**Portrait-drawing robot exhibit**

**Who and why**
- Our museum workshop builds and maintains its own exhibits. The robotics hall needs a half-length robot figure whose two forearms are working SCARA arms. They draw visitors' portraits on a table with two paper trays.
- Two exhibits a year: one for the hall, one on tour.

**Drawing**
- A4 sheets (210 x 297 mm), standard ballpoint refills.
- Portrait area at least 150 x 220 mm.
- Lines meet within 0.3 mm; the pen presses with 1 to 3 N.

**Arms**
- For other shows, each carries 5 kg and swings a quarter turn at full stretch in 0.6 s.
- Three 4 mm air lines and a 15-pin signal line reach the tool.
- Attendants switch on in the morning; the arms need no referencing run.

**Visitors**
- The finished sheet reaches the visitor within 2 s.
- A tray never pushes with more than 75 N. No finger fits into its openings (ISO 13857).
- While a tray is away from its arm, that arm has no drive torque.
- The table takes 300 N from someone leaning anywhere on it.

**Fits into**
- The hall's glass guard, with a 50 mm gap above the table and a hatch over each tray.
- Counters 760 mm high.
- Control cabinets standing apart, 200 V three-phase, connected by plugs.
- Indoors, 15 to 30 °C.

**Limits**
- Footprint 2.1 x 1.85 m, height 1.65 m, mass 220 kg.
- EUR 60,000 each for parts and outside work, without cabinets.

The designer's answer:

**What the brief asks of the arms**

The sheet sets the reach and the 5 kg shows set the torque. I take links of 240 and 175 mm, so the pen reaches 415 mm. The paper frame's window is 197 x 272 mm. The 25 mm pen holder dips below the frame's top while drawing, so 172 x 247 mm remains for the portrait.

With the tray at rest, the far edge of that area lies 418 mm ahead of the first axis, just out of reach. Longer links would bring the arms closer to each other and to the guard. The tray has a drive anyway, so it comes 35 mm inward for the far half of the sheet.

**A figure that carries no load**

The shells could ride on the arms, but then every shell would add inertia. Instead they all stand still: the trunk on hips and pedestal, head and upper arms on a 38.1 mm steel post with an aluminium crossbar. Each elbow dome ends 5 mm above the first link. Arms and post stand on a 9.53 mm steel deck welded to the stand, 60 mm below the table top, and the slides' beds lie level with it. The head ends 1,476 mm above the floor.

**Gears without backlash**

A planetary gear with 5 arcminutes of play lets the pen wander 415 x 0.00145 = 0.6 mm, twice the tolerance. Both arm joints therefore get strain wave reducers and crossed roller bearings.

- First joint: 400 W servo, 80:1. The drive holds it to 220 deg/s, to spare the stop pads; the motor then turns at 2,930 rpm, of 6,000 allowed. The drive's current is limited to the reducer's 34 N m lasting and 74 N m peak.
- Stretched out with 5 kg, the arm has about 1.9 kg m², taking the second link at an estimated 8 kg. The motor's rotor adds some 0.3 through the 80:1 gear. 74 / 2.2 gives 34 rad/s², so a quarter turn takes about 0.5 s: 90 / 220 = 0.41 s, and 0.11 s for the ramps.
- Second joint: 200 W servo, 50:1, 16 N m lasting and 34 N m peak, 600 deg/s at 5,000 rpm.

**Lift and spin on one shaft**

A separate vertical slide with a rotary drive at its end would put two motors at the tip. A hollow 16 mm shaft with screw and spline grooves does both jobs, and its two 100 W servos sit between the second joint and the shaft.

- Lift: 16 mm lead and a 48:32 belt. 800 mm/s needs 4,500 rpm. The drive gives 160 N, against about 60 N for 5 kg and the shaft. A screw of this lead runs down by itself, so this servo has a brake.
- Spin: two belts, 2.5 x 4 = 10:1. At 4 N m the last belt pulls 4 / 0.0306 = 131 N of the 135 N it bears. That margin is thin, so the drive limits the peak.

The pen floats 8 mm on a spring of about 0.15 N/mm, preloaded by 7 mm: 1.0 to 2.2 N, plus some 0.4 N of weight. A rigid pen would lift off or dig in with any error in the sheet's height.

**Bringing the sheet out**

At home the sheet's middle lies almost 600 mm from the visitors' edge, too far to reach under the guard. So each tray travels 365 mm outward, still within the table's outline.

Open rails on the table would trap fingers. I put rail and ball screw below, under a cover strip, and carry the tray on two steel blades through 3.2 mm slots. An acetal skid closes the space under the tray to 3.15 mm. The tray runs out at 400 mm/s and slows to 250 for the last 20 mm, so the longest trip, 400 mm, takes 380 / 400 + 20 / 250 = 1.03 s, or 1.1 s with ramps. At 250 all the way it would take 1.6 s and, with the 0.8 s in which the arm lifts and parks, miss the 2 s. Without slowing, the tray would need 4.5 x (400 / 250)² = 11.5 mm to stop, and the end switch leaves it 7 mm before the buffer. A coupling slips at 0.12 N m, so a steady push stays at about 2π x 0.12 x 0.9 / 0.010 = 68 N. A safety switch on each slide takes the torque off that arm as soon as its tray leaves.

**A white top that grows**

The top is 12.7 mm acrylic in two halves. Over 15 K it grows 0.35 mm between the middle line and a track. The blades belong to the slide, so they run 0.6 mm from the strip and 1.1 mm from the track's trim. Two dowels on the middle line locate the front half, the screws pass through wide holes, and foam tape holds the trim.

When the top shifts and grows, a slot can open by 0.6 mm. Slots of 4 mm would then be too wide: above 4 mm, ISO 13857 asks for a distance that a blade in the slot itself can't keep. At 3.2 mm they open to 3.8, which leaves 0.2 mm for cutting and fitting. The acrylic is cut flush with the trim, so that they are no wider at their rear ends, where the trim stops short.

This leaves room for blades of 1.5 mm. That is thin for the M3 threads of the tray's screws, so a strip of the same sheet is welded under each blade's flange and tapped with it, for 3 mm of thread. Sideways the two blades, 60 mm wide and free over 23 mm, have about 1,500 N/mm, so the pen's drag doesn't shift the sheet.

Beside a track slot the top overhangs its side rail by 154 mm. 300 N there gives 8.6 MPa in a strip 200 mm wide. Behind each track only a bridge of acrylic, 43 mm wide at its narrowest, parts the slot from the figure's opening; that is the doubtful place. At the table's side, one outrigger of 50.8 x 25.4 x 1.5 mm tube sees 300 N x 371 mm, or 38 MPa. The 9.53 mm cover strip sags 1.1 mm at mid-span, with 2.8 mm free above the carriage.

**What two a year allows**

The price rules out moulds for some twenty different shells. They are printed in PETG, filled and painted. The links are milled from 6061 blocks and pocketed, which saves patterns.

The arm's base is the exception. Milling it would start from a 15 kg block with a cavity 147 mm deep, so it is sand-cast with 1.2° draft and milled where parts seat. Plates, trim and guards are laser-cut. The stand is sawn tube, drilled after welding so that heat cannot move the slides' holes. Both ends of a slide take the same block, and the trays use the same servo as the spin.

**Cables**

A 35 mm conduit arches from the base to the second link, so no cable passes through a reducer. It also carries the air and signal lines to a panel on the arm. Rubber inserts grip every cable at both ends. Tray and button cables run in clips under the stand to keyed sockets at the back. A battery on each base keeps four encoders counting overnight. It sits under its own cap above the table and is changed with the power on.

**Assembly and service**

1. Weld, drill, coat and level the stand.
2. Build the slides on the bench and bolt them on from below.
3. Mount the bases, then the table halves and trays.
4. Build each arm complete and screw it to its first joint.
5. Stack the figure and fit the batteries.

Each table half lifts off with its trim, the front one after the trays are unscrewed from their blades. The trunk's back comes off by four screws. The arm's cover slides up the conduit with the cables in place.

**Check against the brief**

- Portrait area: met, 172 x 247 mm.
- Lines within 0.3 mm: to be tested. First the errors of joints, shaft and pen guide have to be added up, with the tray's 35 mm move between the sheet's halves.
- Pen force: met by calculation, about 1.4 to 2.6 N.
- 5 kg and quarter turn in 0.6 s: met by calculation, about 0.5 s.
- Air and signal lines: not met yet. In the arm they end at the panel on the second link. A set of leads must go on from there to the tool: three 4 mm air tubes and a 15-core cable, which aren't in the model yet. Its slack has to be tested over the full lift and spin.
- No referencing of the arms: met. The trays find a switch before each portrait.
- Sheet within 2 s: not shown yet; 1.9 s by calculation, with estimated ramps. If it takes longer, lifting and parking must overlap. The arm loses its torque when the tray leaves, so it first lifts in 0.3 s and parks in 0.5 s; the tray's trip takes up to 1.1 s. The 1.9 s in all, the tray's impact and its stopping distance have to be tested.
- Tray push: not met yet. A steady push is 68 N by calculation, but 75 N if the screw had no losses. At 400 mm/s a tray of some 3 kg and its turning screw also carry about 0.5 J, and the 7 N left would need some 70 mm to stop them. The slip torque must come down, and the tray needs a soft front edge; much less speed would miss the 2 s. The coupling's setting and the first impact are to be tested.
- Finger openings: met by calculation, and to be tested on the built table. The slots are 3.2 mm wide over their whole length, and 3.2 + 0.6 = 3.8 mm at most when the top has shifted and grown; the skid leaves 3.15 mm.
- No arm torque with the tray away: each slide has the switch for it; the cut-off itself lies in the cabinets and is to be tested with them.
- Leaning, 300 N: to be tested, above all on the narrow bridges behind the tracks, on the 520 mm span behind the figure, and on a tray that stands out, whose thin blades bend until its skid bears on the top. Before release, the stress at the slots' corners and in the blades has to be worked out; if it is too high, each bridge gets a bearer and the blades a stiffer flange.
- Guard gap: met, the tray with its frame stands 27 mm high.
- Counter height, 760 mm: met.
- Separate cabinets and plugs: met.
- 15 to 30 °C: met at the tracks. The heat of the three servos under the arm's closed cover isn't worked out; PETG softens from about 70 °C, so the cover may need vents.
- Footprint and height: met, 1.90 x 1.66 m and 1.48 m.
- Mass: about 200 kg when the pieces are summed by volume, too close to 220 to count as shown; to be weighed.
- Cost: not costed, so EUR 60,000 isn't shown; prices have to be asked for before release. Printed shells, milled links and shared slide parts serve it.

Weak spots that stay open:

- Only software keeps the second links off each other and the figure, and the pen out of the tray. These zones need safety-rated limits in the controller.
- The first two joints have no brakes. How far they coast without torque must be worked out; if that is too far, their servos need brakes.
- If the second joint hits its stop at full speed with 5 kg, the arm's nose may touch the elbow dome; this joint needs an earlier stop or a lower speed. The first joint's pads are reckoned for about 20 J; with 5 kg at full stretch and 360 deg/s they would take some 43 J, the rotor's share included, and the link could touch the figure's belly. The first joint's drive is therefore limited to 220 deg/s, which leaves 16 J. After such a hit with a dead drive, the reducer must be inspected.

design.py (build123d, millimetres) builds the pieces and their assembly, and ends with product, the parts list, where each made piece names the folder of its shop programs. Its other words: bodies: what moves as one, the first standing still; joins: how the copies of a body hold; joints: a tree, each at 0 in the pose drawn; stops: copies that meet at the end of a range; couples: gears, screws, belts and cables; springs: their two ends; cables: drawn only; order: each copy with the way it comes from, and how far; show: about six seconds of the product at work; yearly: how many are made in a year; spec: the ratings, loads, sizes and flows of such a product; drives: what moves each axis; tools: tool points with their payload. Part 1 of 5:

FILE: design.py
"""Portrait-drawing exhibit robot: a half figure whose forearms are two SCARA arms, over a table with two paper trays."""

import math
from bisect import bisect
from collections import defaultdict
from functools import cache, partial
from itertools import accumulate

from build123d import *


# ---------------------------------------------------------------- Main sizes
TABLE = 760  # table top above the floor
TOP_T, DECK_T, BEARER_H = 12.7, 9.53, 57.15
RAIL_TOP = TABLE - TOP_T - BEARER_H
DECK = RAIL_TOP + DECK_T  # the figure, the arms and the slides stand on this level; their heights count from it
J1_X, J1_Y = 312, -105  # first axis of the right-hand arm; the other is its mirror image
LINK_1, LINK_2 = 240, 175
POSE = {"left": (-43, 72), "right": (48, -110)}  # first link from straight ahead, second link from the first
J1_INWARD, J1_OUTWARD, J2_SWING = 50, 125, 141  # on its own an arm swings 125 each way; here its stop block is set to spare the figure
J1_FREE, J1_OVERRUN = 1, 10  # beyond the working range: until the link's lug touches a pad, and until the pad has stopped it from full speed, 12 short of the belly
TRAY_X, TRAY_Y = 318, -400  # middle of the sheet, tray at home
TRAY_IN, TRAY_OUT = 35, 365  # from home: in, to bring the far end of the sheet within reach, and out to the visitors
CLEAR = {3: 3.4, 4: 4.5, 5: 5.5, 6: 6.6, 8: 9}  # ISO 273 clearance holes
SINK = {3: 6.5, 4: 8, 6: 11}  # counterbores
WASHER = {4: 0.8, 5: 1, 6: 1.6}  # ISO 7089
PITCH = {3: 0.5, 4: 0.7, 5: 0.8, 6: 1, 8: 1.25, 10: 1.5}
PILOT = {2.9: 2.3, 4.2: 3.3}  # for thread-forming screws in plastic
HEAD_SINK = (7.6, 5)  # close counterbore for M4
STOP_THREAD, CUP_THREAD, SHORT_THREAD, BASE_THREAD, RING_THREAD, DEEP_THREAD = 7.5, 8, 8.5, 9, 11, 12  # depths of blind threads
DOWEL, DOWEL_SEAT, DOWEL_DEPTH = (6, 16), 5.98, 8
LEAD_IN, EDGE_BREAK = 0.5, 0.4
TRIM_BREAK = 0.3  # polishing takes so much off the edges of thin stainless
DRILL_POINT = 0.3  # of the diameter
REAM_ROOM = (0.2, 0.6)  # a reamed hole is first drilled so much smaller, and so much deeper
GLUE = 0.1  # bond line

# ---------------------------------------------------------------- Modelling helpers
UP = (Align.CENTER, Align.CENTER, Align.MIN)
CUT = Mode.SUBTRACT
CENTRE = [(0, 0)]


def polar(radius, angle, at=(0, 0)):
    return at[0] + radius * math.cos(math.radians(angle)), at[1] + radius * math.sin(math.radians(angle))


def bolt_circle(diameter, count, start=0, at=(0, 0)):
    return [polar(diameter / 2, start + 360 * k / count, at) for k in range(count)]


def grid(xs, ys):
    return [(x, y) for x in xs for y in ys]


def both(value, about=0):
    return about - value, about + value


def rod(diameter, low, high, at=CENTRE, plane=Plane.XY, mode=Mode.ADD):
    """Round bosses from low to high along the plane's normal."""
    with Locations(*[plane.location * Pos(x, y, low) for x, y in at]):
        Cylinder(diameter / 2, high - low, align=UP, mode=mode)


def bore(diameter, low, high, at=CENTRE, plane=Plane.XY):
    rod(diameter, low, high, at, plane, CUT)


def block(xs, ys, zs, mode=Mode.ADD):
    with Locations((min(xs), min(ys), min(zs))):
        Box(abs(xs[1] - xs[0]), abs(ys[1] - ys[0]), abs(zs[1] - zs[0]), align=Align.MIN, mode=mode)


def layer(sketch, low, high, plane=Plane.XY, mode=Mode.ADD, taper=0):
    """Extrudes a sketch from low to high along the plane's normal."""
    extrude(sketch.moved(plane.offset(low).location), amount=high - low, dir=plane.z_dir, taper=taper, mode=mode)


def lead_in(diameter, mouth, way, at=CENTRE, size=LEAD_IN):
    """Chamfers the mouth of a bore that opens upward (way 1) or downward (-1)."""
    with Locations(*[Location((x, y, mouth - way * size), (0 if way > 0 else 180, 0, 0)) for x, y in at]):
        Cone(diameter / 2, diameter / 2 + size, size, align=UP, mode=CUT)


def drilled(diameter, face, depth, at):
    """Blind holes up from a face, ending in the drill's point."""
    for x, y in at:
        turned([(0, 0), (diameter / 2, 0), (diameter / 2, depth), (0, depth + DRILL_POINT * diameter)], CUT, Pos(x, y, face))


def outline(points, radius=0):
    """A closed sketch; a third number in a point rounds that corner."""
    with BuildSketch(mode=Mode.PRIVATE) as shape:
        with BuildLine():
            Polyline(*[p[:2] for p in points], close=True)
        make_face()
        for p in points:
            if r := (p[2] if len(p) > 2 else radius):
                fillet(shape.vertices().sort_by_distance((*p[:2], 0))[0], r)
    return shape.sketch


def rounded_box(xs, ys, radius):
    return outline([(xs[0], ys[0]), (xs[1], ys[0]), (xs[1], ys[1]), (xs[0], ys[1])], radius)


def oval(a, b, at=(0, 0)):
    with BuildSketch(mode=Mode.PRIVATE) as shape:
        with Locations(at):
            Ellipse(a, b)
    return shape.sketch


def path(*stops):
    """A closed sketch through the stops; a pair of points is an arc through the first to the second."""
    with BuildSketch(mode=Mode.PRIVATE) as shape:
        with BuildLine():
            here = stops[0]
            for stop in stops[1:]:
                if isinstance(stop[0], tuple):
                    ThreePointArc(here, *stop)
                    here = stop[1]
                else:
                    Line(here, stop)
                    here = stop
            if math.dist(here, stops[0]) > 1e-6:
                Line(here, stops[0])
        make_face()
    return shape.sketch


def link_shape(a, ra, b, rb):
    """Two circles and their common tangents."""
    way = math.degrees(math.atan2(b[1] - a[1], b[0] - a[0]))
    side = math.degrees(math.acos((ra - rb) / math.dist(a, b)))
    return path(polar(ra, way + side, a), (polar(ra, way + 180, a), polar(ra, way - side, a)), polar(rb, way - side, b), (polar(rb, way, b), polar(rb, way + side, b)))


def sector(inner, outer, middle, half):
    start, end = both(half, middle)
    return path(polar(inner, start), polar(outer, start), (polar(outer, middle), polar(outer, end)), polar(inner, end), (polar(inner, middle), polar(inner, start)))


def turned(section, mode=Mode.ADD, at=Location(), arc=360):
    """Revolves a half section of (radius, height) points, or a sketch of one, about z."""
    sketch = section if isinstance(section, Sketch) else outline(section)
    revolve(sketch.moved(at * Plane.XZ.location), Axis.Z.located(at), arc, mode=mode)


def spheroid(radius, half_length):
    """Half section of an ellipsoid of revolution."""
    with BuildSketch(mode=Mode.PRIVATE) as shape:
        Ellipse(radius, half_length)
        split(bisect_by=Plane.YZ)
    return shape.sketch


FRONT = Plane.XZ  # sketch in x and z; the normal points to the visitors
SIDE = Plane.YZ  # sketch in y and z; the normal is x
UPRIGHT = Plane((0, 0, 0), x_dir=(0, 0, 1), z_dir=(0, 1, 0))  # rows of (z, x0, x1, y0, y1)


def section(x, y0, y1, z0, z1, n, mid, spans=16):
    """A smooth outline across x: y0 to y1 wide at mid, z0 to z1 high; n is its fullness above and below mid."""
    y, half, edges = (y0 + y1) / 2, (y1 - y0) / 2, []
    for high, power in zip((z1 - mid, z0 - mid), n):
        turns = [k * math.pi / 400 for k in range(401)]
        rise = [abs(math.sin(t)) ** (2 / power) if 0 < k < 400 else 0 for k, t in enumerate(turns)]
        fine = [Vector(x, y + half * math.copysign(abs(math.cos(t)) ** (2 / power), math.cos(t)), mid + high * r) for t, r in zip(turns, rise)]
        run = [0, *accumulate((b - a).length for a, b in zip(fine, fine[1:]))]
        spots = [(bisect(run, s := run[-1] * k / spans) - 1, s) for k in range(1, spans)]
        points = [fine[0], *(fine[i] + (fine[i + 1] - fine[i]) * ((s - run[i]) / (run[i + 1] - run[i])) for i, s in spots), fine[-1]]
        ways = [Vector(0, 0, way * high).normalized() * (run[-1] / spans) for way in (1, -1)]
        edges.append(Edge.make_spline(points, ways, parameters=list(range(spans + 1)), scale=False))
    return Wire(edges)


def even(rows, count):
    """Rows at even steps, on curves that pass through the given ones without overshooting."""
    flat = [(*r[:5], *r[5], r[6]) for r in rows]
    steps = [math.hypot(b[0] - a[0], max(abs(v - u) for u, v in zip(a[1:5], b[1:5]))) for a, b in zip(flat, flat[1:])]
    rates = [[(v - u) / h for u, v in zip(a, b)] for a, b, h in zip(flat, flat[1:], steps)]
    slopes = [rates[0], *([2 * p * q / (p + q) if p * q > 0 else 0 for p, q in zip(a, b)] for a, b in zip(rates, rates[1:])), rates[-1]]
    out = []
    for i in range(count):
        s, k = i * sum(steps) / (count - 1), 0
        while k < len(steps) - 1 and s > steps[k]:
            s, k = s - steps[k], k + 1
        t, h = s / steps[k], steps[k]
        r = [(1 + 2 * t) * (1 - t) ** 2 * a + t * (1 - t) ** 2 * h * p + t * t * (3 - 2 * t) * b + t * t * (t - 1) * h * q for a, b, p, q in zip(flat[k], flat[k + 1], slopes[k], slopes[k + 1])]
        out.append((*r[:5], (r[5], r[6]), r[7]))
    return out


@cache
def body(rows, at=UPRIGHT, count=16):
    """A smooth solid through rows of (place, from and to across, from and to in depth, fullness, widest line)."""
    return Solid.make_loft([at * section(*r) for r in even(rows, count)])


def inside(rows, wall):
    """The rows of the room within a wall."""
    def slope(k, i):
        a, b = rows[max(k - 1, 0)], rows[min(k + 1, len(rows) - 1)]
        return (b[i] - a[i]) / (b[0] - a[0])
    return tuple((r[0], *(r[i] + wall * math.hypot(1, slope(k, i)) * (1 if i % 2 else -1) for i in range(1, 5)), *r[5:]) for k, r in enumerate(rows))


def smooth(points, wall=0, pace=None):
    """A curve through the points, or a wall's thickness to their right; it runs at the pace of another row of points."""
    steps = [0, *accumulate(math.dist(a, b) for a, b in zip(pace or points, (pace or points)[1:]))]
    curve = Edge.make_spline(points, parameters=steps)
    if not wall:
        return curve
    ways = [curve.tangent_at(Vector(p)) for p in points]
    return Edge.make_spline([(x + wall * way.Y, y - wall * way.X) for (x, y), way in zip(points, ways)], parameters=steps)


def crowned(rows, half, wall=0):
    """A body across x. Each row holds a point of its side view on the middle plane, and the like point at half to either side."""
    middle, outer = (list(view) for view in zip(*rows))
    curves = [(x, smooth(view, wall, middle)) for x, view in ((-half, outer), (0, middle), (half, outer))]
    return Solid.make_loft([SIDE.offset(x) * Wire([curve, Edge.make_line(curve @ 1, curve @ 0)]) for x, curve in curves])


# ---------------------------------------------------------------- Figure
WALL = 4
SHELL_FLOOR, NECK_FLOOR, SHOULDER_GRIP, SLEEVE_D = 6, 9, 23, 8  # where M6 screws hold the shells, through steel sleeves
SLEEVE_HOLE = SLEEVE_D + 0.3
PEDESTAL_X, PEDESTAL_Y, PEDESTAL_R, PEDESTAL_H = both(111), (-122, 62), 78, 86
PEDESTAL_BOLTS = grid(both(90), (-56, -4))
HIP_SCREWS = grid(both(84), (-88, 28))
POST_WAY_X, POST_WAY_Y = both(46), (-30, 44)  # room for the post and the lamp lead
# The hips from the side, (y, z) in the middle and 190 out: down the back, under the pedestal's top and up the apron
HIP_SPAN, HIP_HEM, HIP_EDGE, HIP_WALL = 190, 47, 3.5, 4.5
HIP_ROWS = [((84, 200), (20, 200)), ((86, 150), (22, 150)), ((83, 100), (20, 100)), ((68, 45), (14, 45)), ((-30, 0), (-28, 5)),
            ((-126, 42), (-80, 42)), ((-149, 72), (-98, 72)), ((-165, 110), (-110, 110)), ((-173, 155), (-115, 155)), ((-172, 200), (-113, 200))]
# From the front: the hem's end, round the side to the crest, and along the flat ledge to the notch
HIP_OUTLINE = ((70, HIP_HEM), (128, 68), (166, 104), (169, 148), (128, 172), (58, 165))
HIP_SCALLOP_R, HIP_SCALLOP = 170, ((-124, HIP_HEM), (-160, 96))  # an arched hollow in the apron: its radius, and the line of its floor
BAND_SEAT, BAND_H = 164, 31
BAND_X, BAND_Y, BAND_R = both(118), (-140, 62), 32
BOSS_HEIGHT, BOSS_R, BOSS_RIM, BOSS_CROWN = 180, 49, 22, 46  # centre above the deck; rim and crown before the band
PIN_HOLE, BAND_PINS = 6.2, grid(both(107), [-30])  # dowels centre the boss on the band and the band on the hips
BOSS_NOTCH = ((0, 115), (36, 135), (62, 172))  # a pointed arch, hanging under the boss
TRUNK_FOOT = BAND_SEAT + BAND_H
# The trunk from the side, (y, z) in the middle and 200 out: up the breastplate, over the shoulders and down the back
TRUNK_SPAN, TRUNK_EDGE, TRUNK_WALL, TRUNK_FLOOR = 200, 3.5, 3.2, 5
TRUNK_ROWS = [((-161, -20), (-122, -20)), ((-165, 60), (-124, 60)), ((-164, 150), (-116, 150)), ((-156, 230), (-98, 226)), ((-141, 292), (-79, 282)), ((-113, 336), (-59, 322)), ((-62, 360), (-35, 349)),
              ((0, 366), (0, 360)), ((58, 352), (36, 346)), ((96, 305), (62, 300)), ((110, 230), (72, 228)), ((110, 140), (70, 140)), ((102, 60), (60, 60)), ((86, -20), (42, -20))]
FLANK = [(112, 0), (134, 20), (147, 48), (148, 82), (144, 130), (144, 180), (152, 230), (170, 290), (186, 335), (195, 375)]  # from the front: out over the hips, in at the waist, out to the shoulder
FLANK_HOLLOW, FLANK_HOLLOW_AT, FLANK_HOLLOW_X = (330, 430), (-36, 122), 138  # half axes of the spheroid that hollows it, its place, and its floor
TRUNK_SCREWS, TRUNK_BOSS_D, TRUNK_SEAT = grid(both(132), (66, 160)), 18, 6  # the back comes off, to reach the post and the lamp leads
TRUNK_WAY_X, TRUNK_WAY_Y = both(85), (-95, 45)
DISH_R, DISH_AT = 160, (0, -45, 477)  # the hollow round the neck
ARC_CENTRE, ARC_R, ARC_ENDS, ARC_BACK, ARC_PROUD = -65, (131, 175), ((108, 11), (139, 41)), -118, 2.5
NECK_D, NECK_H = 90, 138
BAR, BAR_HEIGHT, BAR_HALF = 31.75, 484, 280  # crossbar of the frame
BAR_BOLTS, LEAD_AT = grid(both(28), [0]), (0, 28)
SHOULDER_X, SHOULDER_H, SHOULDER_SEAT, SHOULDER_BLEND = 258, 510, 39, 8
DRUM_FRONT, DRUM_BACK, DISC_R, DISC_SEAT, DISC_CROWN = 64, -84, 39, 51, 21  # along the drum's axis, toward the visitors
MAGNET, MAGNET_HOLE = (10, 3), 10.3  # a pair holds each disc over its shoulder's screw
ROOT_IN, ROOT_OUT, ROOT_LEAN = (-101, -3, -48, 76, 76), (-25, 3, -18, 54, 54), 14  # centre and half axes of the cone to the trunk
ARM_ROWS = tuple((z, x0, x1, y0, y1, (2.4, 2.4), (y0 + y1) / 2) for z, x0, x1, y0, y1 in
                 [(-270, -4, 94, -102, -8), (-225, -24, 102, -116, 4), (-185, -29, 94, -112, 14), (-135, -30, 78, -88, 32), (-85, -32, 61, -55, 48), (-45, -32, 47, -35, 55)])
SEAM = Plane(Location((24, -28, -138), (0, -22, 0)))
SPIGOT_D, SPIGOT_L = 64, 14
SCOOP_AT, SCOOP_R, SCOOP_HALF = (39, -160, -228), 58, 78
DOME_FOOT, DOME_R, DOME_H, DOME_AHEAD, DOME_PAD = 231, 74, 50, 9, 14
COLLAR_FOOT, COLLAR_TOP, COLLAR_IN, COLLAR_OUT = 150, 171, 64, 77
COLLAR_SCREWS = grid(both(44), [71])
COLLAR_WALL = (85, 94)  # its back wall: where it starts, measured from straight behind toward the trunk, and how far it runs
HEAD_AT, HEAD_R, HEAD_HALF, HEAD_END, HEAD_WALL = (0, -52, 671), 105, 209, 160, 6
VISOR_X, VISOR_Z, VISOR_CORNER, VISOR_T, VISOR_LEDGE = 139, (-83, 41), (-50, 28), 4, 6
EYE_X, EYE_Z, EYE_SIZE = 63, -23, (22, 43)
EAR_OUT, EAR_FACE_R, EAR_LENS_D, EAR_SPIGOT_D, EAR_SPIGOT_L, LENS_T = 21, 46, 64, 112, 6, 3
BULKHEAD_HALF, BULKHEAD_Y, BULKHEAD_TOP = 144, (-45, -36), 14  # carries the eye lamps
HEAD_SCREWS, HEAD_SEAT = grid(both(105), [EYE_Z]), 6  # from behind; the face comes off to reach the lamps
NECK_TOP = BAR_HEIGHT + BAR / 2 + NECK_H
SOCKET_TOP = NECK_TOP - HEAD_AT[2]
LAMP_SIZE, LAMP_HOLES, BOARD_T, LAMP_WINDOW = (26, 52), grid([0], both(21)), 1.6, ((-14, 24), both(16.5), 4)
BOARD_HOLE, LAMP_PLUG = 3.2, (9.5, 0)
NECK_SCREWS, NECK_SEAT = grid(both(12), [NECK_H - 7]), 47.5  # from the front


def make_pedestal():
    with BuildPart() as pedestal:
        layer(rounded_box(PEDESTAL_X, PEDESTAL_Y, PEDESTAL_R), 0, PEDESTAL_H)
        layer(offset(rounded_box(PEDESTAL_X, PEDESTAL_Y, PEDESTAL_R), -WALL, mode=Mode.PRIVATE), SHELL_FLOOR, PEDESTAL_H, mode=CUT)
        layer(rounded_box(both(66), (-52, 52), 12), 0, SHELL_FLOOR, mode=CUT)  # the post's foot stands in this window
        rod(16, SHELL_FLOOR, PEDESTAL_H, HIP_SCREWS)
        bore(PILOT[4.2], PEDESTAL_H - 18, PEDESTAL_H, HIP_SCREWS)
        bore(SLEEVE_HOLE, 0, SHELL_FLOOR, PEDESTAL_BOLTS)
    return pedestal.part


def hip_form(depth):
    hem, under, side, shoulder, crest, ledge = HIP_OUTLINE
    with BuildSketch(mode=Mode.PRIVATE) as across:
        add(path((0, hem[1]), hem, (under, side), (shoulder, crest), ledge, (0, ledge[1])))
        mirror(about=Plane.YZ)
        if depth:
            offset(amount=-depth)
    with BuildPart(mode=Mode.PRIVATE) as form:
        add(crowned(HIP_ROWS, HIP_SPAN, depth))
        layer(across.sketch, -120, 200, FRONT, Mode.INTERSECT)
    return form.part


def make_hips():
    band = offset(rounded_box(BAND_X, BAND_Y, BAND_R), 0.3, mode=Mode.PRIVATE)
    tip, (x, z), (top_x, top_z) = BOSS_NOTCH
    low, high = (Vector(0, *p) for p in HIP_SCALLOP)
    with BuildPart() as room:
        add(hip_form(HIP_WALL))
        block(both(200), (-130, 52), (PEDESTAL_H + 6, BAND_SEAT - 5), Mode.INTERSECT)
    with BuildPart() as hips:
        add(hip_form(0))
        fillet(hips.faces().filter_by(GeomType.BSPLINE).edges().filter_by(lambda e: (e @ 0.5).Z > low.Z + 1), HIP_EDGE)
        bore(2 * HIP_SCALLOP_R, -20, 80, [(0, HIP_SCALLOP_R)], Plane(low, (-1, 0, 0), high - low))
        add(room.part, mode=CUT)
        layer(offset(rounded_box(PEDESTAL_X, PEDESTAL_Y, PEDESTAL_R), 0.5, mode=Mode.PRIVATE), 0, PEDESTAL_H, mode=CUT)
        layer(band, BAND_SEAT, 200, mode=CUT)
        layer(path((-top_x, top_z), ((-x, z), tip), ((x, z), (top_x, top_z))), -BAND_Y[0], 180, FRONT, CUT)
        layer(rounded_box(both(96), (-106, 44), 14), BAND_SEAT - 6, BAND_SEAT, mode=CUT)
        layer(rounded_box(POST_WAY_X, POST_WAY_Y, 8), PEDESTAL_H, PEDESTAL_H + 7, mode=CUT)
        bore(4.6, PEDESTAL_H, PEDESTAL_H + 7, HIP_SCREWS)
        bore(CLEAR[6], BAND_SEAT - DOWEL_DEPTH - 2, BAND_SEAT, BAND_PINS)
    return hips.part


def make_waist_band():
    with BuildPart() as band:
        layer(rounded_box(BAND_X, BAND_Y, BAND_R), 0, BAND_H)
        layer(offset(rounded_box(TRUNK_WAY_X, TRUNK_WAY_Y, 20), -0.3, mode=Mode.PRIVATE), BAND_H, BAND_H + 8)  # spigot for the trunk
        layer(offset(rounded_box(TRUNK_WAY_X, TRUNK_WAY_Y, 20), -WALL, mode=Mode.PRIVATE), 0, BAND_H + 8, mode=CUT)
        bore(PIN_HOLE, -BAND_Y[0] - 8, -BAND_Y[0], [(0, BOSS_HEIGHT - BAND_SEAT)], FRONT)
        bore(PIN_HOLE, 0, DOWEL_DEPTH + 1, BAND_PINS)
    return band.part


def make_waist_boss():
    with BuildPart() as boss:
        turned(path((0, 0), (BOSS_R, 0), (BOSS_R, BOSS_RIM), (BOSS_R - 3, BOSS_RIM), ((26, BOSS_CROWN - 6.5), (0, BOSS_CROWN))))
        bore(PIN_HOLE, 0, 9)
    return boss.part


def arc_outline(grow):
    (xi, zi), (xo, zo) = ARC_ENDS
    shape = path((-xi, zi), ((0, ARC_CENTRE + ARC_R[0]), (xi, zi)), (xo, zo), ((0, ARC_CENTRE + ARC_R[1]), (-xo, zo)))
    with BuildSketch(mode=Mode.PRIVATE) as arc:
        add(shape)
        fillet(arc.vertices(), 2)
        if grow:
            offset(amount=grow)
    return arc.sketch


@cache
def trunk_form(wall):
    """The trunk's outside, or what lies a wall under it."""
    right = smooth(FLANK, -wall)
    left = right.mirror(Plane.YZ)
    across = Face(Wire([right, Edge.make_line(right @ 1, left @ 1), left, Edge.make_line(left @ 0, right @ 0)]))
    with BuildPart(mode=Mode.PRIVATE) as form:
        add(crowned(TRUNK_ROWS, TRUNK_SPAN, wall))
        layer(across, -200, 200, FRONT, Mode.INTERSECT)
        if not wall:
            fillet(form.faces().sort_by(SortBy.AREA)[-1].edges().filter_by(lambda e: (e @ 0.5).Z > 1), TRUNK_EDGE)
        for side in (-1, 1):
            turned(spheroid(*(axis + wall for axis in FLANK_HOLLOW)), CUT, Pos(side * (FLANK_HOLLOW_X + FLANK_HOLLOW[0]), *FLANK_HOLLOW_AT) * Rot(0, 90 - 90 * side, 0) * FRONT.location)
    return form.part


@cache
def trunk_shell():
    boss = [(0, BOSS_HEIGHT - TRUNK_FOOT)]
    x, y, z, depth, height = ROOT_IN
    with BuildPart() as room:
        add(trunk_form(TRUNK_WALL))
        block(both(200), both(200), (0, TRUNK_FLOOR), CUT)
        for u, w in TRUNK_SCREWS:
            layer(link_shape((u, w), TRUNK_BOSS_D / 2, (1.2 * u, w - 8), TRUNK_BOSS_D), -TRUNK_SEAT - 100, 18, FRONT, CUT)
        with Locations(DISH_AT):
            Sphere(DISH_R + WALL + 1, rotation=(90, 0, 0), mode=CUT)
        for side in (-1, 1):  # solid corners at the shoulders
            block((side * 166, side * 200), both(130), (300, 370), CUT)
        layer(outline([(-160, 0), (160, 0), (160, 50), (60, 118), (-60, 118), (-160, 50)]), -ARC_BACK - WALL, 200, FRONT, CUT)
    with BuildPart() as trunk:
        add(trunk_form(0))
        with Locations(DISH_AT):
            Sphere(DISH_R, rotation=(90, 0, 0), mode=CUT)
        add(room.part, mode=CUT)
        layer(arc_outline(0.3), -ARC_BACK, 200, FRONT, CUT)
        turned([(0, -BAND_Y[0]), (BOSS_R + 2, -BAND_Y[0]), (BOSS_R + 2, 150), (BOSS_R + 26, 170), (0, 170)], CUT, FRONT.location * Pos(*boss[0]))
        layer(rounded_box(TRUNK_WAY_X, TRUNK_WAY_Y, 20), -1, 8, mode=CUT)
        bore(NECK_D + 4, 300, 370)
        fillet(trunk.edges(Select.NEW).filter_by(lambda e: e.geom_type != GeomType.LINE), 1)
        socket = oval(depth + 2, height * math.cos(math.radians(ROOT_LEAN)) + 2, (y, SHOULDER_H - TRUNK_FOOT + z))
        layer(socket, 120, 220, SIDE, CUT)
        layer(socket, -220, -120, SIDE, CUT)
        bore(154, -40, 60, grid(both(SHOULDER_X), [SHOULDER_H - TRUNK_FOOT]), FRONT)
        cone = root(-2).moved(Pos(SHOULDER_X, 0, SHOULDER_H - TRUNK_FOOT))
        add([cone, mirror(cone, Plane.YZ, mode=Mode.PRIVATE)], mode=CUT)
        bore(PILOT[4.2], 0, 16, TRUNK_SCREWS, FRONT)
        bore(4.6, -TRUNK_SEAT, 0, TRUNK_SCREWS, FRONT)
        bore(9, -120, -TRUNK_SEAT, TRUNK_SCREWS, FRONT)
    return trunk.part


def half_of(shell, way):
    """The front (way -1) or back (1) half of a shell."""
    with BuildPart() as half:
        add(shell)
        block(both(250), (0, way * 200), (-150, 400), Mode.INTERSECT)
    return half.part


def make_chest():
    return half_of(trunk_shell(), -1)


def make_back():
    return half_of(trunk_shell(), 1)


def make_belly_arc():
    with BuildPart() as arc:
        add(crowned(TRUNK_ROWS, TRUNK_SPAN).moved(Pos(0, -ARC_PROUD, 0)))
        layer(arc_outline(0), -ARC_BACK, 200, FRONT, Mode.INTERSECT)
    return arc.part


def make_neck():
    with BuildPart() as neck:
        turned([(0, 0), (NECK_D / 2, 0), (NECK_D / 2, NECK_H - 1), (NECK_D / 2 - 1, NECK_H), (NECK_D / 2 - 8, NECK_H), (NECK_D / 2 - 8, NECK_FLOOR), (0, NECK_FLOOR)])
        bore(SLEEVE_HOLE, 0, NECK_FLOOR, BAR_BOLTS)
        bore(12, 0, NECK_FLOOR, [LEAD_AT])  # lamp lead
        bore(PILOT[4.2], 0, NECK_D, NECK_SCREWS, FRONT)
    return neck.part


ALONG_X = SIDE.location


def visor_outline(grow):
    (low, high), (corner_low, corner_high) = VISOR_Z, VISOR_CORNER
    shape = path((-VISOR_X, corner_high), ((0, high), (VISOR_X, corner_high)), (VISOR_X - 3, corner_low), ((0, low), (3 - VISOR_X, corner_low)))
    with BuildSketch(mode=Mode.PRIVATE) as visor:
        add(offset(shape, grow - 8, mode=Mode.PRIVATE))
        offset(amount=8)
    return visor.sketch


def visor_window(grow):
    """The room within the visor's edge, whose sides stand square to the skin."""
    with BuildPart(mode=Mode.PRIVATE) as face:
        add(head_form(0))
        layer(visor_outline(grow), 0, 120, FRONT, Mode.INTERSECT)
    with BuildPart(mode=Mode.PRIVATE) as window:
        thicken(face.faces().sort_by(Axis.Y)[0], 2 * HEAD_WALL, both=True)
    return window.part


def head_form(depth):
    """The head's body of revolution, so far under its skin."""
    with BuildPart(mode=Mode.PRIVATE) as form:
        turned(spheroid(HEAD_R - depth, HEAD_HALF - 1.3 * depth), at=ALONG_X)
    return form.part


@cache
def head_shell():
    neck = [(0, -HEAD_AT[1])]
    with BuildPart() as recess:
        add(visor_window(0.3))
        add(head_form(VISOR_T + GLUE), mode=CUT)
    with BuildPart() as fittings:  # socket for the neck, bulkhead for the eye lamps, screw bosses
        layer(link_shape(neck[0], NECK_D / 2 + 5, (0, HEAD_R), NECK_D / 2 + 15), -HEAD_R, SOCKET_TOP + WALL)
        block(both(BULKHEAD_HALF), BULKHEAD_Y, (-HEAD_R, BULKHEAD_TOP))
        rod(15, -HEAD_R, -BULKHEAD_Y[1], HEAD_SCREWS, FRONT)
        add(head_form(HEAD_WALL - 1.5), mode=Mode.INTERSECT)
    with BuildPart() as head:
        add(head_form(0))
        block(both(HEAD_END), both(120), both(120), Mode.INTERSECT)
        with BuildPart(mode=CUT):
            add(head_form(HEAD_WALL))
            block(both(HEAD_END - 6), both(120), both(120), Mode.INTERSECT)
        add(recess.part, mode=CUT)
        add(visor_window(-VISOR_LEDGE), mode=CUT)
        add(fittings.part)
        for x in both(EYE_X):
            layer(rounded_box(*LAMP_WINDOW).moved(Pos(x, EYE_Z)), -BULKHEAD_Y[1], -BULKHEAD_Y[0], FRONT, CUT)
            bore(PILOT[2.9], -BULKHEAD_Y[1], -BULKHEAD_Y[0], [(x + u, EYE_Z + v) for u, v in LAMP_HOLES], FRONT)
        bore(PILOT[4.2], 0, 16, HEAD_SCREWS, FRONT)
        bore(4.6, -HEAD_SEAT, 0, HEAD_SCREWS, FRONT)
        bore(9, -HEAD_R, -HEAD_SEAT, HEAD_SCREWS, FRONT)
        bore(EAR_SPIGOT_D + 0.4, -HEAD_HALF, -HEAD_END + 7, plane=SIDE)
        bore(EAR_SPIGOT_D + 0.4, HEAD_END - 7, HEAD_HALF, plane=SIDE)
        bore(NECK_D + 0.6, -HEAD_R - 5, SOCKET_TOP, neck)
        fillet(head.edges(Select.NEW).filter_by(lambda e: (e @ 0.5).Z < SOCKET_TOP - 1 and e.geom_type != GeomType.LINE), 0.8)
        bore(NECK_D - 16, SOCKET_TOP, SOCKET_TOP + WALL, neck)
        neck_front = Plane(Pos(*neck[0], SOCKET_TOP - NECK_H) * FRONT.location)
        bore(4.6, 0, NECK_SEAT, NECK_SCREWS, neck_front)
        bore(9, NECK_SEAT, NECK_SEAT + 3, NECK_SCREWS, neck_front)
    return head.part


def make_head_front():
    return half_of(head_shell(), -1)


def make_head_back():
    return half_of(head_shell(), 1)


def make_visor():
    with BuildPart() as visor:
        add(head_form(0))
        add(head_form(VISOR_T), mode=CUT)
        add(visor_window(0), mode=Mode.INTERSECT)
        for x in both(EYE_X):
            layer(oval(EYE_SIZE[0] + GLUE, EYE_SIZE[1] + GLUE, (x, EYE_Z)), 0, 120, FRONT, CUT)
        fillet([e for face in visor.faces() for eye in face.inner_wires() for e in eye.edges()], 0.6)
    return visor.part


def make_eye(side):
    with BuildPart() as eye:
        add(head_form(-1))
        layer(oval(*EYE_SIZE, (side * EYE_X, EYE_Z)), 70, 120, FRONT, Mode.INTERSECT)
        with BuildPart(mode=CUT):  # a light box behind the face
            add(head_form(1.5))
            layer(oval(EYE_SIZE[0] - 2, EYE_SIZE[1] - 2, (side * EYE_X, EYE_Z)), 60, 120, FRONT, Mode.INTERSECT)
    return eye.part


def make_ear_cap():
    foot = HEAD_R * math.sqrt(1 - (HEAD_END / HEAD_HALF) ** 2)
    spigot, lens = EAR_SPIGOT_D / 2, EAR_LENS_D / 2
    with BuildPart() as cap:
        turned(path((0, -EAR_SPIGOT_L), (spigot, -EAR_SPIGOT_L), (spigot, 0), (foot - 0.6, 0), (foot - 0.6, 1.6), ((foot - 9, 11.5), (EAR_FACE_R, EAR_OUT)), (lens + 5, EAR_OUT), (lens + 0.2, EAR_OUT - 3),
                    (lens + 0.2, EAR_OUT - 3 - LENS_T), (lens - 2, EAR_OUT - 3 - LENS_T), (lens - 2, -2), (0, -2)))
        rod(8, -2, 3, LAMP_HOLES)  # the lamp board is screwed on behind a window
        bore(PILOT[2.9], -EAR_SPIGOT_L, 3, LAMP_HOLES)
        layer(rounded_box(*LAMP_WINDOW), -EAR_SPIGOT_L, -2, mode=CUT)
    return cap.part


def make_ear_lens():
    with BuildPart() as lens:
        rod(EAR_LENS_D, 0, LENS_T)
    return lens.part


def drum(wall):
    front, back = DRUM_FRONT - wall, DRUM_BACK + wall
    if wall:
        return path((0, DISC_SEAT - wall), (66, DISC_SEAT - wall), ((75 - wall, -5), (55, back + 12)), (40, back), (0, back))
    return path((0, front - 8), (DISC_R, front - 8), (DISC_R + 8, front), ((63, front - 4), (71, 47)), ((75, -5), (59, back + 11)), ((52, back + 3), (42, back)), (0, back))


def root(wall):
    """The cone from the drum to the trunk."""
    (x, y, z, a, b), (x2, y2, z2, a2, b2) = ROOT_IN, ROOT_OUT
    inner = oval(a - wall, b - wall).moved(Location((x - 0.2 * wall, y, z), (0, ROOT_LEAN, 0)) * ALONG_X)
    outer = oval(a2 - wall, b2 - wall).moved(Pos(x2, y2, z2) * ALONG_X)
    return loft([inner, outer], mode=Mode.PRIVATE)


def seam_side(low, high):
    with BuildPart(mode=Mode.PRIVATE) as slab:
        layer(rounded_box(both(200), both(200), 0), low, high, SEAM)
    return slab.part


@cache
def right_shoulder():
    bar = BAR_HEIGHT - SHOULDER_H
    with BuildPart() as stub:
        add(body(ARM_ROWS))
        add(seam_side(0, 200), mode=Mode.INTERSECT)
    with BuildPart() as stub_room:
        add(body(inside(ARM_ROWS, WALL)))
        add(seam_side(WALL, 200), mode=Mode.INTERSECT)
    with BuildPart() as shoulder:
        turned(drum(0), at=FRONT.location)
        add(root(0))
        add(stub.part)
        fillet(shoulder.edges(Select.NEW), SHOULDER_BLEND)
        turned(drum(WALL), CUT, FRONT.location)
        add(root(WALL + 0.5), mode=CUT)
        add(stub_room.part, mode=CUT)
        rod(2 * (DISC_R + WALL), DISC_SEAT - WALL, DISC_SEAT + 3, plane=FRONT)
        block(both(22), (-DISC_SEAT + 2, -DRUM_BACK - 2), (bar - 21, bar + 21))  # grips the crossbar
        block((-23, 23), both(BAR / 2 + 0.2), both(BAR / 2 + 0.2, bar), CUT)
        rod(MAGNET[0] + 8, DISC_SEAT - 9, DISC_SEAT, plane=FRONT)
        bore(2 * DISC_R + 0.6, DISC_SEAT, DRUM_FRONT, plane=FRONT)
        bore(MAGNET_HOLE, DISC_SEAT - MAGNET[1], DISC_SEAT, plane=FRONT)
        bore(SLEEVE_HOLE, 0, DISC_SEAT, [(0, bar)], FRONT)
        bore(13, SHOULDER_SEAT, DISC_SEAT, [(0, bar)], FRONT)
        bore(SPIGOT_D + 0.4, -1, WALL + 1, plane=SEAM)
        flats = shoulder.faces().filter_by(GeomType.PLANE)
        fillet(flats.sort_by(Axis.X)[0].edges() + flats.sort_by(Axis.Z)[0].outer_wire().edges(), 1.2)
    return shoulder.part


def dome_cap(grow):
    return path((0, 0), (DOME_R + grow, 0), ((0.72 * DOME_R + grow, 0.68 * DOME_H + 0.7 * grow), (0, DOME_H + grow)))


@cache
def right_upper_arm():
    dome = Pos(J1_X - SHOULDER_X, J1_Y - DOME_AHEAD, DOME_FOOT - SHOULDER_H)
    foot = DOME_FOOT + DOME_PAD - SHOULDER_H
    with BuildPart() as room:
        add(body(inside(ARM_ROWS, WALL)))
        add(seam_side(-WALL, 200), mode=CUT)
        block(both(200), both(200), (-300, foot + WALL), CUT)
        turned(spheroid(SCOOP_R + WALL, SCOOP_HALF + WALL), CUT, Location(SCOOP_AT, (0, 0, -90)))
        turned(dome_cap(WALL + 0.3), CUT, dome * Rot(0, 0, -90))
    with BuildPart() as arm:
        add(body(ARM_ROWS))
        add(seam_side(-2 * GLUE, 200), mode=CUT)
        block(both(200), both(200), (-300, foot), CUT)
        turned(spheroid(SCOOP_R, SCOOP_HALF), CUT, Location(SCOOP_AT, (0, 0, -90)))
        turned(dome_cap(0.3), CUT, dome * Rot(0, 0, -90))
        rod(SPIGOT_D, -1, SPIGOT_L, plane=SEAM)
        add(room.part, mode=CUT)
        bore(SPIGOT_D - 2 * WALL, -WALL - 1, SPIGOT_L, plane=SEAM)
    return arm.part


def handed(right, side):
    with BuildPart() as piece:
        add(right if side > 0 else mirror(right, Plane.YZ, mode=Mode.PRIVATE))
    return piece.part


def make_shoulder(side):
    return handed(right_shoulder(), side)


def make_upper_arm(side):
    return handed(right_upper_arm(), side)


def make_shoulder_disc():
    with BuildPart() as disc:
        turned(path((0, 0), (DISC_R, 0), (DISC_R, 6), ((22, DISC_CROWN - 4.5), (0, DISC_CROWN))))
        bore(MAGNET_HOLE, 0, MAGNET[1])
    return disc.part


def make_elbow_dome():
    with BuildPart() as dome:
        layer(link_shape((0, 5), 64, (0, 48), 64), 0, DOME_PAD)  # the hanging arm stands on this pad
        fillet(dome.edges().group_by(Axis.Z)[-1], 8)
        turned(dome_cap(0), at=Rot(0, 0, 90))
        turned(dome_cap(-2 * WALL), CUT, Rot(0, 0, 90))
    return dome.part


@cache
def right_elbow_collar():
    start, arc = COLLAR_WALL
    top = DOME_FOOT - 0.5
    with BuildPart() as collar:
        turned(path((BASE_R + 2, COLLAR_FOOT), (BASE_R + 6, COLLAR_FOOT), ((71.5, 159.5), (COLLAR_OUT - 2, COLLAR_TOP)), (BASE_R + 2, COLLAR_TOP)))
        turned(path((COLLAR_IN, COLLAR_TOP - 1), (COLLAR_OUT - 3, COLLAR_TOP - 1), ((COLLAR_OUT, 198), (COLLAR_OUT - 4, top)), (COLLAR_IN, top)), at=Rot(0, 0, 90 + start - arc), arc=arc)
        for swing in (-J1_INWARD - J1_OVERRUN, J1_OUTWARD + J1_OVERRUN):  # the wall's ends are bevelled inside, clear of the link on its squeezed pads
            layer(rounded_box((0, LINK_1), both(LINK_1_W / 2 + 1), 0).moved(Rot(0, 0, swing - 90)), COLLAR_TOP, top, mode=CUT)
        block(both(90), (0, 90), (COLLAR_FOOT, BASE_H), CUT)  # it sits on the base's box
        for x, y in COLLAR_SCREWS:
            layer(link_shape((0.82 * x, 0.82 * y), 7, (x, y), 7), BASE_H, COLLAR_TOP - 4)
        bore(CLEAR[4], BASE_H, COLLAR_TOP, COLLAR_SCREWS)
    return collar.part


def make_elbow_collar(side):
    return handed(right_elbow_collar(), side)


# ---------------------------------------------------------------- Arm: base and first two joints
BASE_R, BASE_H, BASE_BACK, BASE_WALL, BASE_ROOF, BASE_DRAFT = 58, 160, 150, 11, 13, 1.2
BASE_SLOPE = math.tan(math.radians(BASE_DRAFT))
FOOT_X, FOOT_Y, FOOT_T = both(82), (-45, BASE_BACK), 12
FOOT_BOLTS, FOOT_DOWELS = grid(both(72), (-20, 100)), grid(both(72), [40])  # for four M8 screws and two 6 mm dowels
FOOT_FIT, FOOT_SLOT = DOWEL[0] + 0.02, 1  # one dowel locates the foot; the other only clocks it, in a slot so much longer each way
BOX_HALF, BOX_Z, BOX_BACK = 54, (16, BASE_H - 1), 148  # a flat cover on the milled back
BOX_T, BOX_BEND, BOX_GAP = 1.21, 1.6, 0.3
BOX_SCREWS = [*grid(both(44.5), (24, 96)), (0, 141)]
FLANK_HOLES, FLANK_THREAD = ((40, 128), (40, 146)), 5.5  # four M4 holes in each cast flank, for the user's brackets
BOX_WINDOW = (both(40), (28, 136), 10)
POWER_AT, SIGNAL_AT, BASE_SOCKET_D = (-19, 86), (19, 86), 25
BASE_AIR = grid((-22, 0, 22), [38])
# The battery board lies outside the base's cover, above the table, under a cap of its own
BATTERY_SIZE, BATTERY_HOLES, BATTERY_AT, BATTERY_POST = (66, 32), grid(both(28), [-11]), 134, 8 - BOX_T
BATTERY_ROOM, BATTERY_WALL, BATTERY_CAP_HALF, BATTERY_CAP_SCREWS = (both(36), (-27, 19), 28), 2.4, 51, grid(both(44), [-4])
BATTERY_WAY, LEAD_GROMMET = (16, -21), (6, 4, 9)
BATTERY_PLUG, CELL_AT = (BATTERY_WAY[0], -11), (-26, 6)
CELL_PEGS = [(CELL_AT[0] + 2.75, CELL_AT[1] + 6), (CELL_AT[0] + 49.23, CELL_AT[1] - 6)]  # Keystone 2460 AA holder
CONDUIT_AT, CONDUIT_THREAD, CONDUIT_D, FITTING_H, FITTING_WAY, FITTING_STEP = (0, 122), 32, 35, 30, 26, 9
# Size and place of each cable and air tube in the conduit; at both ends a rubber insert grips them
POWER_D, ENCODER_D, USER_D, AIR_D, LEAD_D = 6, 5, 6, 4, 3
POWER_BEND, ENCODER_BEND = 20, 16  # radii to which these cables are laid under the arm's cover
LOOM_RING = [*grid([POWER_D], (-39.5, 39.5, 118.5)), *grid([ENCODER_D], (-79, 0, 79)), *grid([AIR_D], (-152.5, 152.5, 180)), (USER_D, -118.5)]
LOOM_WAYS, INSERT_FLANGE = [(d, polar((FITTING_WAY - d) / 2 - 1, a)) for d, a in LOOM_RING] + [(LEAD_D, at) for at in bolt_circle(6, 4)], 3
EARTH_BAR, EARTH_BAR_AT, EARTH_BAR_SCREWS, EARTH_WAYS = (62, 8, 9), 58, grid(both(26), [0]), grid(range(-18, 19, 6), [0])
# Both joints turn on a bolted crossed roller bearing 35 x 95 x 15
RING_BORE, RING_OD, RING_W, RING_RACE, RING_INNER_PCD, RING_OUTER_PCD, RING_SINK = 35, 95, 15, 66, 45, 83, 4.4
RING_INNER, RING_OUTER = bolt_circle(RING_INNER_PCD, 8, 22.5), bolt_circle(RING_OUTER_PCD, 8, 22.5)
RING_RELIEF, RELIEF_DEPTH = 74, 1.5
# Strain wave cup sets: outside, width, bolt circle, pitch circle, cup depth, boss, its bore, bolt circle and screws, hub, ratio
WAVE = {20: dict(od=70, w=7.5, pcd=62, pd=50.8, cup=21.3, boss=32, bore=16, boss_pcd=24, screws=8, hub=26, ratio=80),
        17: dict(od=60, w=6.5, pcd=54, pd=43.2, cup=21.4, boss=27.2, bore=11, boss_pcd=19, screws=6, hub=24, ratio=50)}
WAVE_NOSE, CUP_GAP, CLAMP_T, END_WASHER_T = 4.7, 1, 1.9, 1.5
SHIM_T = 0.1  # a diamond friction shim: the cup's M3 screws then carry 170 and 100 N m, against peaks of 74 and 34
HUB_FACE = SHIM_T - CUP_GAP
HUB_D, HUB_T = 54, 4
FLANGE_D, FLANGE_T, FLANGE_SPIGOT, FLANGE_SPIGOT_L = 92, 15, 72, 4.5
FLANGE_RECESS, FLANGE_RECESS_DEPTH = 62, 1  # in the spigot's face, over the heads of the second joint's spline screws
FLANGE_SCREWS = [polar(41, a) for a in (25, 155, 205, 335)]
PILLARS = [polar(36, a) for a in (168, 192)]  # on the first joint, one of these holes takes the earth lug
SEAL_CORD, SEAL_ROOT, SEAL_GROOVE = 1.5, 69.6, (1.2, 3.2)
MOTOR_SEAL, FACE_GROOVE = 53, (2.381, 1.15)  # round the servo's pilot: bore of the O-ring, width and depth of its groove
J1_SEAT, J1_HOUSING_FOOT, J1_HOUSING_TOP = 170, 132, 174
J1_SCREWS, J2_SEAT = bolt_circle(105, 6, 30), 241.5
# First joint: a lug under the link meets a urethane pad at each end of a dowelled block. A pad takes about 20 J in 8.6 mm, at 4.6 kN
STOP_RING, STOP_BLOCK_T, STOP_PAD, STRIKER_H = (48.5, 61.5), 7.94, (20, 10), 10.5
STRIKER_HALF = 19  # from the middle of the lug to the middle of a pad that it touches
STOP_HALF, STOP_TURN = 180 - (J1_INWARD + J1_OUTWARD) / 2 - J1_FREE - STRIKER_HALF, (J1_OUTWARD - J1_INWARD) / 2  # the block is turned toward the figure
STOP_PITCH_R = 53.2
STOP_SCREWS, STOP_DOWELS = ([polar(STOP_PITCH_R, a) for a in both(half)] for half in (10, 52.5))
STOP_DOWEL_FIT = DOWEL[0] + 0.1
# Second joint: the same pads, at both ends of a lug on the first link, meet a lug under the second. From full speed a pad takes 9.8 J in 6 mm, at 3.2 kN; with 5 kg, 18 J in 8.2
J2_STOP_RING, J2_STRIKER_H, J2_STRIKER_HALF, J2_FREE, J2_LUG_ROOT = (55.5, 68.5), 12.5, 18, 0.5, 3.3
J2_STOP_HALF = 180 - J2_SWING - J2_FREE - J2_STRIKER_HALF
# Servo faces: flange, its thickness, bolt circle, pilot and its height, shaft and its length
SERVO = {60: dict(flange=7, pcd=70, pilot=50, step=3, shaft=14, length=30), 40: dict(flange=5, pcd=46, pilot=30, step=2.5, shaft=8, length=25)}
STACK = {"400 W": (60, 76), "200 W": (60, 58), "100 W": (40, 50)}  # frame and stator length
ENCODER_L, BRAKE_L, PLUG, SHAFT_THREAD = 18, 28, 9, 10
FLAT = 0.5  # on each 8 shaft, for its set screws
LINK_1_Z, LINK_1_W, LINK_1_R, LINK_1_RIM = (186, 226), 80, 52, 237
LINK_1_POCKETS, LINK_1_WEB = [(66, 124), (129, 187)], 5  # it is ribbed underneath; top, walls and ribs are this thick
LINK_1_HUB, LINK_1_CELLS, POCKET_R = 32, 6, 7
LINK_1_GRIP = 10  # under the heads of its joint screws


def servo_holes(frame):
    return bolt_circle(SERVO[frame]["pcd"], 4 if frame == 60 else 2, 45)


def tapped(size, face, way, depth, at, plane=Plane.XY):
    """Blind threads from a face that looks up (way 1) or down (-1), with the tap drill's run-out under them."""
    pitch = PITCH[size]
    bore(size, *sorted((face, face - way * depth)), at, plane)
    bore(round(size - pitch + 0.01, 1), *sorted((face, face - way * (depth + 2 * pitch))), at, plane)


def base_plan(inset):
    r = BASE_R - inset
    shape = path((r, BASE_BACK - inset), (-r, BASE_BACK - inset), (-r, 0), ((0, -r), (r, 0)))
    with BuildSketch(mode=Mode.PRIVATE) as plan:
        add(shape)
        fillet(plan.vertices().group_by(Axis.Y)[-1], 6)
    return plan.sketch


def base_form(stock=0):
    """The casting's outside, with stock on its top and bottom."""
    with BuildPart() as form:
        layer(base_plan(-BASE_SLOPE * (BASE_H + stock)), -stock, BASE_H + stock, taper=BASE_DRAFT)
        foot = rounded_box(FOOT_X, FOOT_Y, 10)
        layer(offset(foot, BASE_SLOPE * stock, mode=Mode.PRIVATE) if stock else foot, -stock, FOOT_T, taper=BASE_DRAFT)
        fillet([e for e in form.edges().filter_by(GeomType.LINE) if abs(e.center().Z - FOOT_T) < 0.01 and e.length > 100 and abs(e.center().X) < BASE_R + 5], 3)
    return form.part


def base_room(stock=0):
    with BuildPart() as room:
        layer(base_plan(BASE_WALL - BASE_SLOPE * (BASE_H + stock)), -stock, BASE_H - BASE_ROOF, taper=BASE_DRAFT)
        fillet(room.edges().group_by(Axis.Z)[-1], 2.5)
    return room.part


BASE_SEAT = FLANGE_D + 0.05


def base_flank(height):
    return BASE_R + BASE_SLOPE * (BASE_H - height)


def foot_slot():
    x, y = FOOT_DOWELS[1]
    return link_shape((x - FOOT_SLOT, y), FOOT_FIT / 2, (x + FOOT_SLOT, y), FOOT_FIT / 2)

def make_base():
    with BuildPart() as base:
        add(base_form())
        block(both(90), (BOX_BACK, BASE_BACK + 10), (0, BASE_H), CUT)
        top, back = base.faces().sort_by(Axis.Z)[-1], base.faces().sort_by(Axis.Y)[-1]
        chamfer(top.edges() + back.edges().filter_by(lambda e: FOOT_T + 5 < e.center().Z < BASE_H - 1), EDGE_BREAK)
        add(base_room(), mode=CUT)
        bore(BASE_SEAT, BASE_H - BASE_ROOF - 5, BASE_H)
        lead_in(BASE_SEAT, BASE_H, 1)
        layer(rounded_box(*BOX_WINDOW), -BOX_BACK, -BASE_BACK + BASE_WALL + 4, FRONT, CUT)
        bore(4, -BOX_BACK, BASE_WALL + 4 - BASE_BACK, BOX_SCREWS, FRONT)
        for side, z in grid((-1, 1), FLANK_HOLES[1]):
            tapped(4, side * base_flank(z - 4), side, FLANK_THREAD, grid(FLANK_HOLES[0], [z]), SIDE)
        tapped(4, BASE_H, 1, BASE_THREAD, J1_SCREWS + COLLAR_SCREWS)
        bore(CONDUIT_THREAD, BASE_H - BASE_ROOF - 1, BASE_H, [CONDUIT_AT])
        bore(CLEAR[8], 0, FOOT_T, FOOT_BOLTS)
        bore(FOOT_FIT, 0, FOOT_T, FOOT_DOWELS[:1])
        layer(foot_slot(), 0, FOOT_T, mode=CUT)
        chamfer(base.edges().filter_by(lambda e: any(math.dist(tuple(e @ 0.5), (*at, 0)) < FOOT_FIT / 2 + FOOT_SLOT + 0.1 for at in FOOT_DOWELS)), LEAD_IN)
    return base.part


STANDOFF_D = 4.2
BATTERY_POSTS = [(x, BATTERY_AT + z) for x, z in BATTERY_HOLES + BATTERY_CAP_SCREWS]
BOX_HOLES = ((BASE_SOCKET_D + 0.4, [POWER_AT, SIGNAL_AT]), (10.4, BASE_AIR), (STANDOFF_D, BATTERY_POSTS), (CLEAR[4], [(x, EARTH_BAR_AT) for x, _ in EARTH_BAR_SCREWS]),
             (LEAD_GROMMET[0], [(-BATTERY_WAY[0], BATTERY_AT + BATTERY_WAY[1])]))


def make_base_cover():
    with BuildPart() as cover:
        layer(rounded_box(both(BOX_HALF), BOX_Z, 4), -BOX_BACK - BOX_T, -BOX_BACK, FRONT)
        for diameter, at in ((CLEAR[4], BOX_SCREWS), *BOX_HOLES):
            bore(diameter, -BOX_BACK - BOX_T, -BOX_BACK, at, FRONT)
    return cover.part


def make_battery_cap():
    xs, (low, high), depth = BATTERY_ROOM
    with BuildPart() as cap:
        layer(rounded_box(both(BATTERY_CAP_HALF), (low - BATTERY_WALL, high + BATTERY_WALL), 12), 0, depth + BATTERY_WALL)
        chamfer(cap.edges().group_by(Axis.Z)[-1], 1)
        layer(rounded_box(xs, (low, high), 2), 0, depth, mode=CUT)
        bore(STANDOFF_D + 0.3, 0, BATTERY_POST, BATTERY_CAP_SCREWS)
        bore(SINK[4], BATTERY_POST, depth + BATTERY_WALL, BATTERY_CAP_SCREWS)
    return cap.part


def spline_seat(size):
    """How far the circular spline lies behind the bearing's seat."""
    return CUP_GAP + WAVE[size]["cup"]


def spline_screws(size):
    return bolt_circle(WAVE[size]["pcd"], 12, 15)


def cup_screws(size):
    return bolt_circle(WAVE[size]["boss_pcd"], WAVE[size]["screws"])


def reducer_bores(size):
    """Seats of the flange and the circular spline, room for the cup, relief for the inner ring, seat of the bearing."""
    return FLANGE_SPIGOT + 0.04, WAVE[size]["od"] + 0.02, WAVE[size]["pd"] + 3, RING_RELIEF, RING_OD + 0.04


def reducer_bore(size, back):
    """Half section of a reducer's room, from its mouth behind (-back) to the bearing's seat (0)."""
    mouth, spline, cup, relief, bearing = (d / 2 for d in reducer_bores(size))
    seat = -spline_seat(size)
    step = seat - WAVE[size]["w"] + 0.5
    return [(mouth + LEAD_IN, -back), (mouth, LEAD_IN - back), (mouth, step), (spline, step), (spline, seat), (cup, seat), (cup, -RELIEF_DEPTH), (relief, -RELIEF_DEPTH), (relief, 0), (bearing, 0)]


HOUSING_BACK, HOUSING_LIP, HOUSING_SEAT = J1_SEAT - J1_HOUSING_FOOT, J1_HOUSING_TOP - J1_SEAT, BASE_H - J1_SEAT
HOUSING_IN = reducer_bore(20, HOUSING_BACK) + [(RING_OD / 2 + 0.02, HOUSING_LIP - 0.3), (RING_OD / 2 + 0.32, HOUSING_LIP)]
HOUSING_OUT = [(FLANGE_D / 2 - LEAD_IN, -HOUSING_BACK), (FLANGE_D / 2, LEAD_IN - HOUSING_BACK), (FLANGE_D / 2, HOUSING_SEAT), (BASE_R, HOUSING_SEAT), (BASE_R, HOUSING_LIP - 0.3), (BASE_R - 0.3, HOUSING_LIP)]


def either_hand(points):
    """Holes of the stop block, where they lie in the left and in the right arm."""
    return [polar(STOP_PITCH_R, turn + math.degrees(math.atan2(y, x))) for turn in both(STOP_TURN, 90) for x, y in points]


def make_reducer_housing():
    with BuildPart() as housing:
        turned(HOUSING_OUT + HOUSING_IN[::-1])
        tapped(4, 0, 1, RING_THREAD, RING_OUTER)
        tapped(3, -spline_seat(20), -1, CUP_THREAD, spline_screws(20))
        tapped(4, -HOUSING_BACK, -1, RING_THREAD, FLANGE_SCREWS)
        tapped(4, HOUSING_LIP, 1, STOP_THREAD, either_hand(STOP_SCREWS))
        bore(DOWEL_SEAT, HOUSING_LIP - DOWEL_DEPTH, HOUSING_LIP, either_hand(STOP_DOWELS))
        bore(CLEAR[4], HOUSING_SEAT, HOUSING_LIP, J1_SCREWS)
        bore(HEAD_SINK[0], HOUSING_LIP - HEAD_SINK[1], HOUSING_LIP, J1_SCREWS)
    return housing.part


FLANGE_IN = [(SERVO[60]["pilot"] / 2 + 0.02 + LEAD_IN, -FLANGE_T), (SERVO[60]["pilot"] / 2 + 0.02, LEAD_IN - FLANGE_T), (SERVO[60]["pilot"] / 2 + 0.02, FLANGE_SPIGOT_L - FLANGE_RECESS_DEPTH),
             (FLANGE_RECESS / 2, FLANGE_SPIGOT_L - FLANGE_RECESS_DEPTH), (FLANGE_RECESS / 2, FLANGE_SPIGOT_L)]
FLANGE_OUT = [(FLANGE_D / 2 - 1, -FLANGE_T), (FLANGE_D / 2 - LEAD_IN, LEAD_IN - FLANGE_T), (FLANGE_D / 2 - LEAD_IN, 0), (FLANGE_SPIGOT / 2, 0), (FLANGE_SPIGOT / 2, FLANGE_SPIGOT_L - LEAD_IN), (FLANGE_SPIGOT / 2 - LEAD_IN, FLANGE_SPIGOT_L)]


def make_motor_flange():
    with BuildPart() as flange:
        turned(FLANGE_OUT + FLANGE_IN[::-1])
        turned(rounded_box((SEAL_ROOT / 2, FLANGE_SPIGOT), SEAL_GROOVE, 0), CUT)
        turned(rounded_box(both(FACE_GROOVE[0] / 2, (MOTOR_SEAL + SEAL_CORD) / 2), (-FLANGE_T, FACE_GROOVE[1] - FLANGE_T), 0), CUT)
        tapped(4, -FLANGE_T, -1, RING_THREAD, servo_holes(60) + PILLARS)
        bore(CLEAR[4], -FLANGE_T, 0, FLANGE_SCREWS)
        bore(HEAD_SINK[0], -FLANGE_T, HEAD_SINK[1] - FLANGE_T, FLANGE_SCREWS)
    return flange.part


def hub_outside(size):
    pilot, spigot = WAVE[size]["bore"] / 2 - 0.01, RING_BORE / 2 - 0.01
    return [(pilot - 0.3, -CUP_GAP - 3), (pilot, -CUP_GAP - 2.7), (pilot, HUB_FACE), (spigot - LEAD_IN, HUB_FACE), (spigot, LEAD_IN + HUB_FACE), (spigot, RING_W),
            (HUB_D / 2 - 0.02, RING_W), (HUB_D / 2 - 0.02, RING_W + HUB_T - LEAD_IN), (HUB_D / 2 - 0.02 - LEAD_IN, RING_W + HUB_T)]


def make_output_hub(size):
    with BuildPart() as hub:
        turned([(0, -CUP_GAP - 3), *hub_outside(size), (0, RING_W + HUB_T)])
        tapped(3, HUB_FACE, -1, CUP_THREAD, cup_screws(size))
        bore(CLEAR[4], RING_W, RING_W + HUB_T, RING_INNER)
    return hub.part


def make_cup_washer(size, thickness=CLAMP_T):
    with BuildPart() as washer:
        rod(WAVE[size]["boss"], 0, thickness)
        bore(WAVE[size]["bore"], 0, thickness)
        bore(CLEAR[3], 0, thickness, cup_screws(size))
    return washer.part


def between_pads(half, ring=STOP_RING):
    """The part of a stop ring between two pads whose middles lie half degrees to each side of x."""
    with BuildSketch(mode=Mode.PRIVATE) as plan:
        add(sector(*ring, 0, half))
        for turn in both(half):
            add(rounded_box((20, 80), both(STOP_PAD[0] / 2), 0).moved(Rot(0, 0, turn)), mode=CUT)
        fillet(plan.vertices(), 0.5)
    return plan.sketch


def make_stop_block():
    with BuildPart() as stop:
        layer(between_pads(STOP_HALF), 0, STOP_BLOCK_T)
        bore(CLEAR[4], 0, STOP_BLOCK_T, STOP_SCREWS)
        bore(STOP_DOWEL_FIT, 0, STOP_BLOCK_T, STOP_DOWELS)
    return stop.part
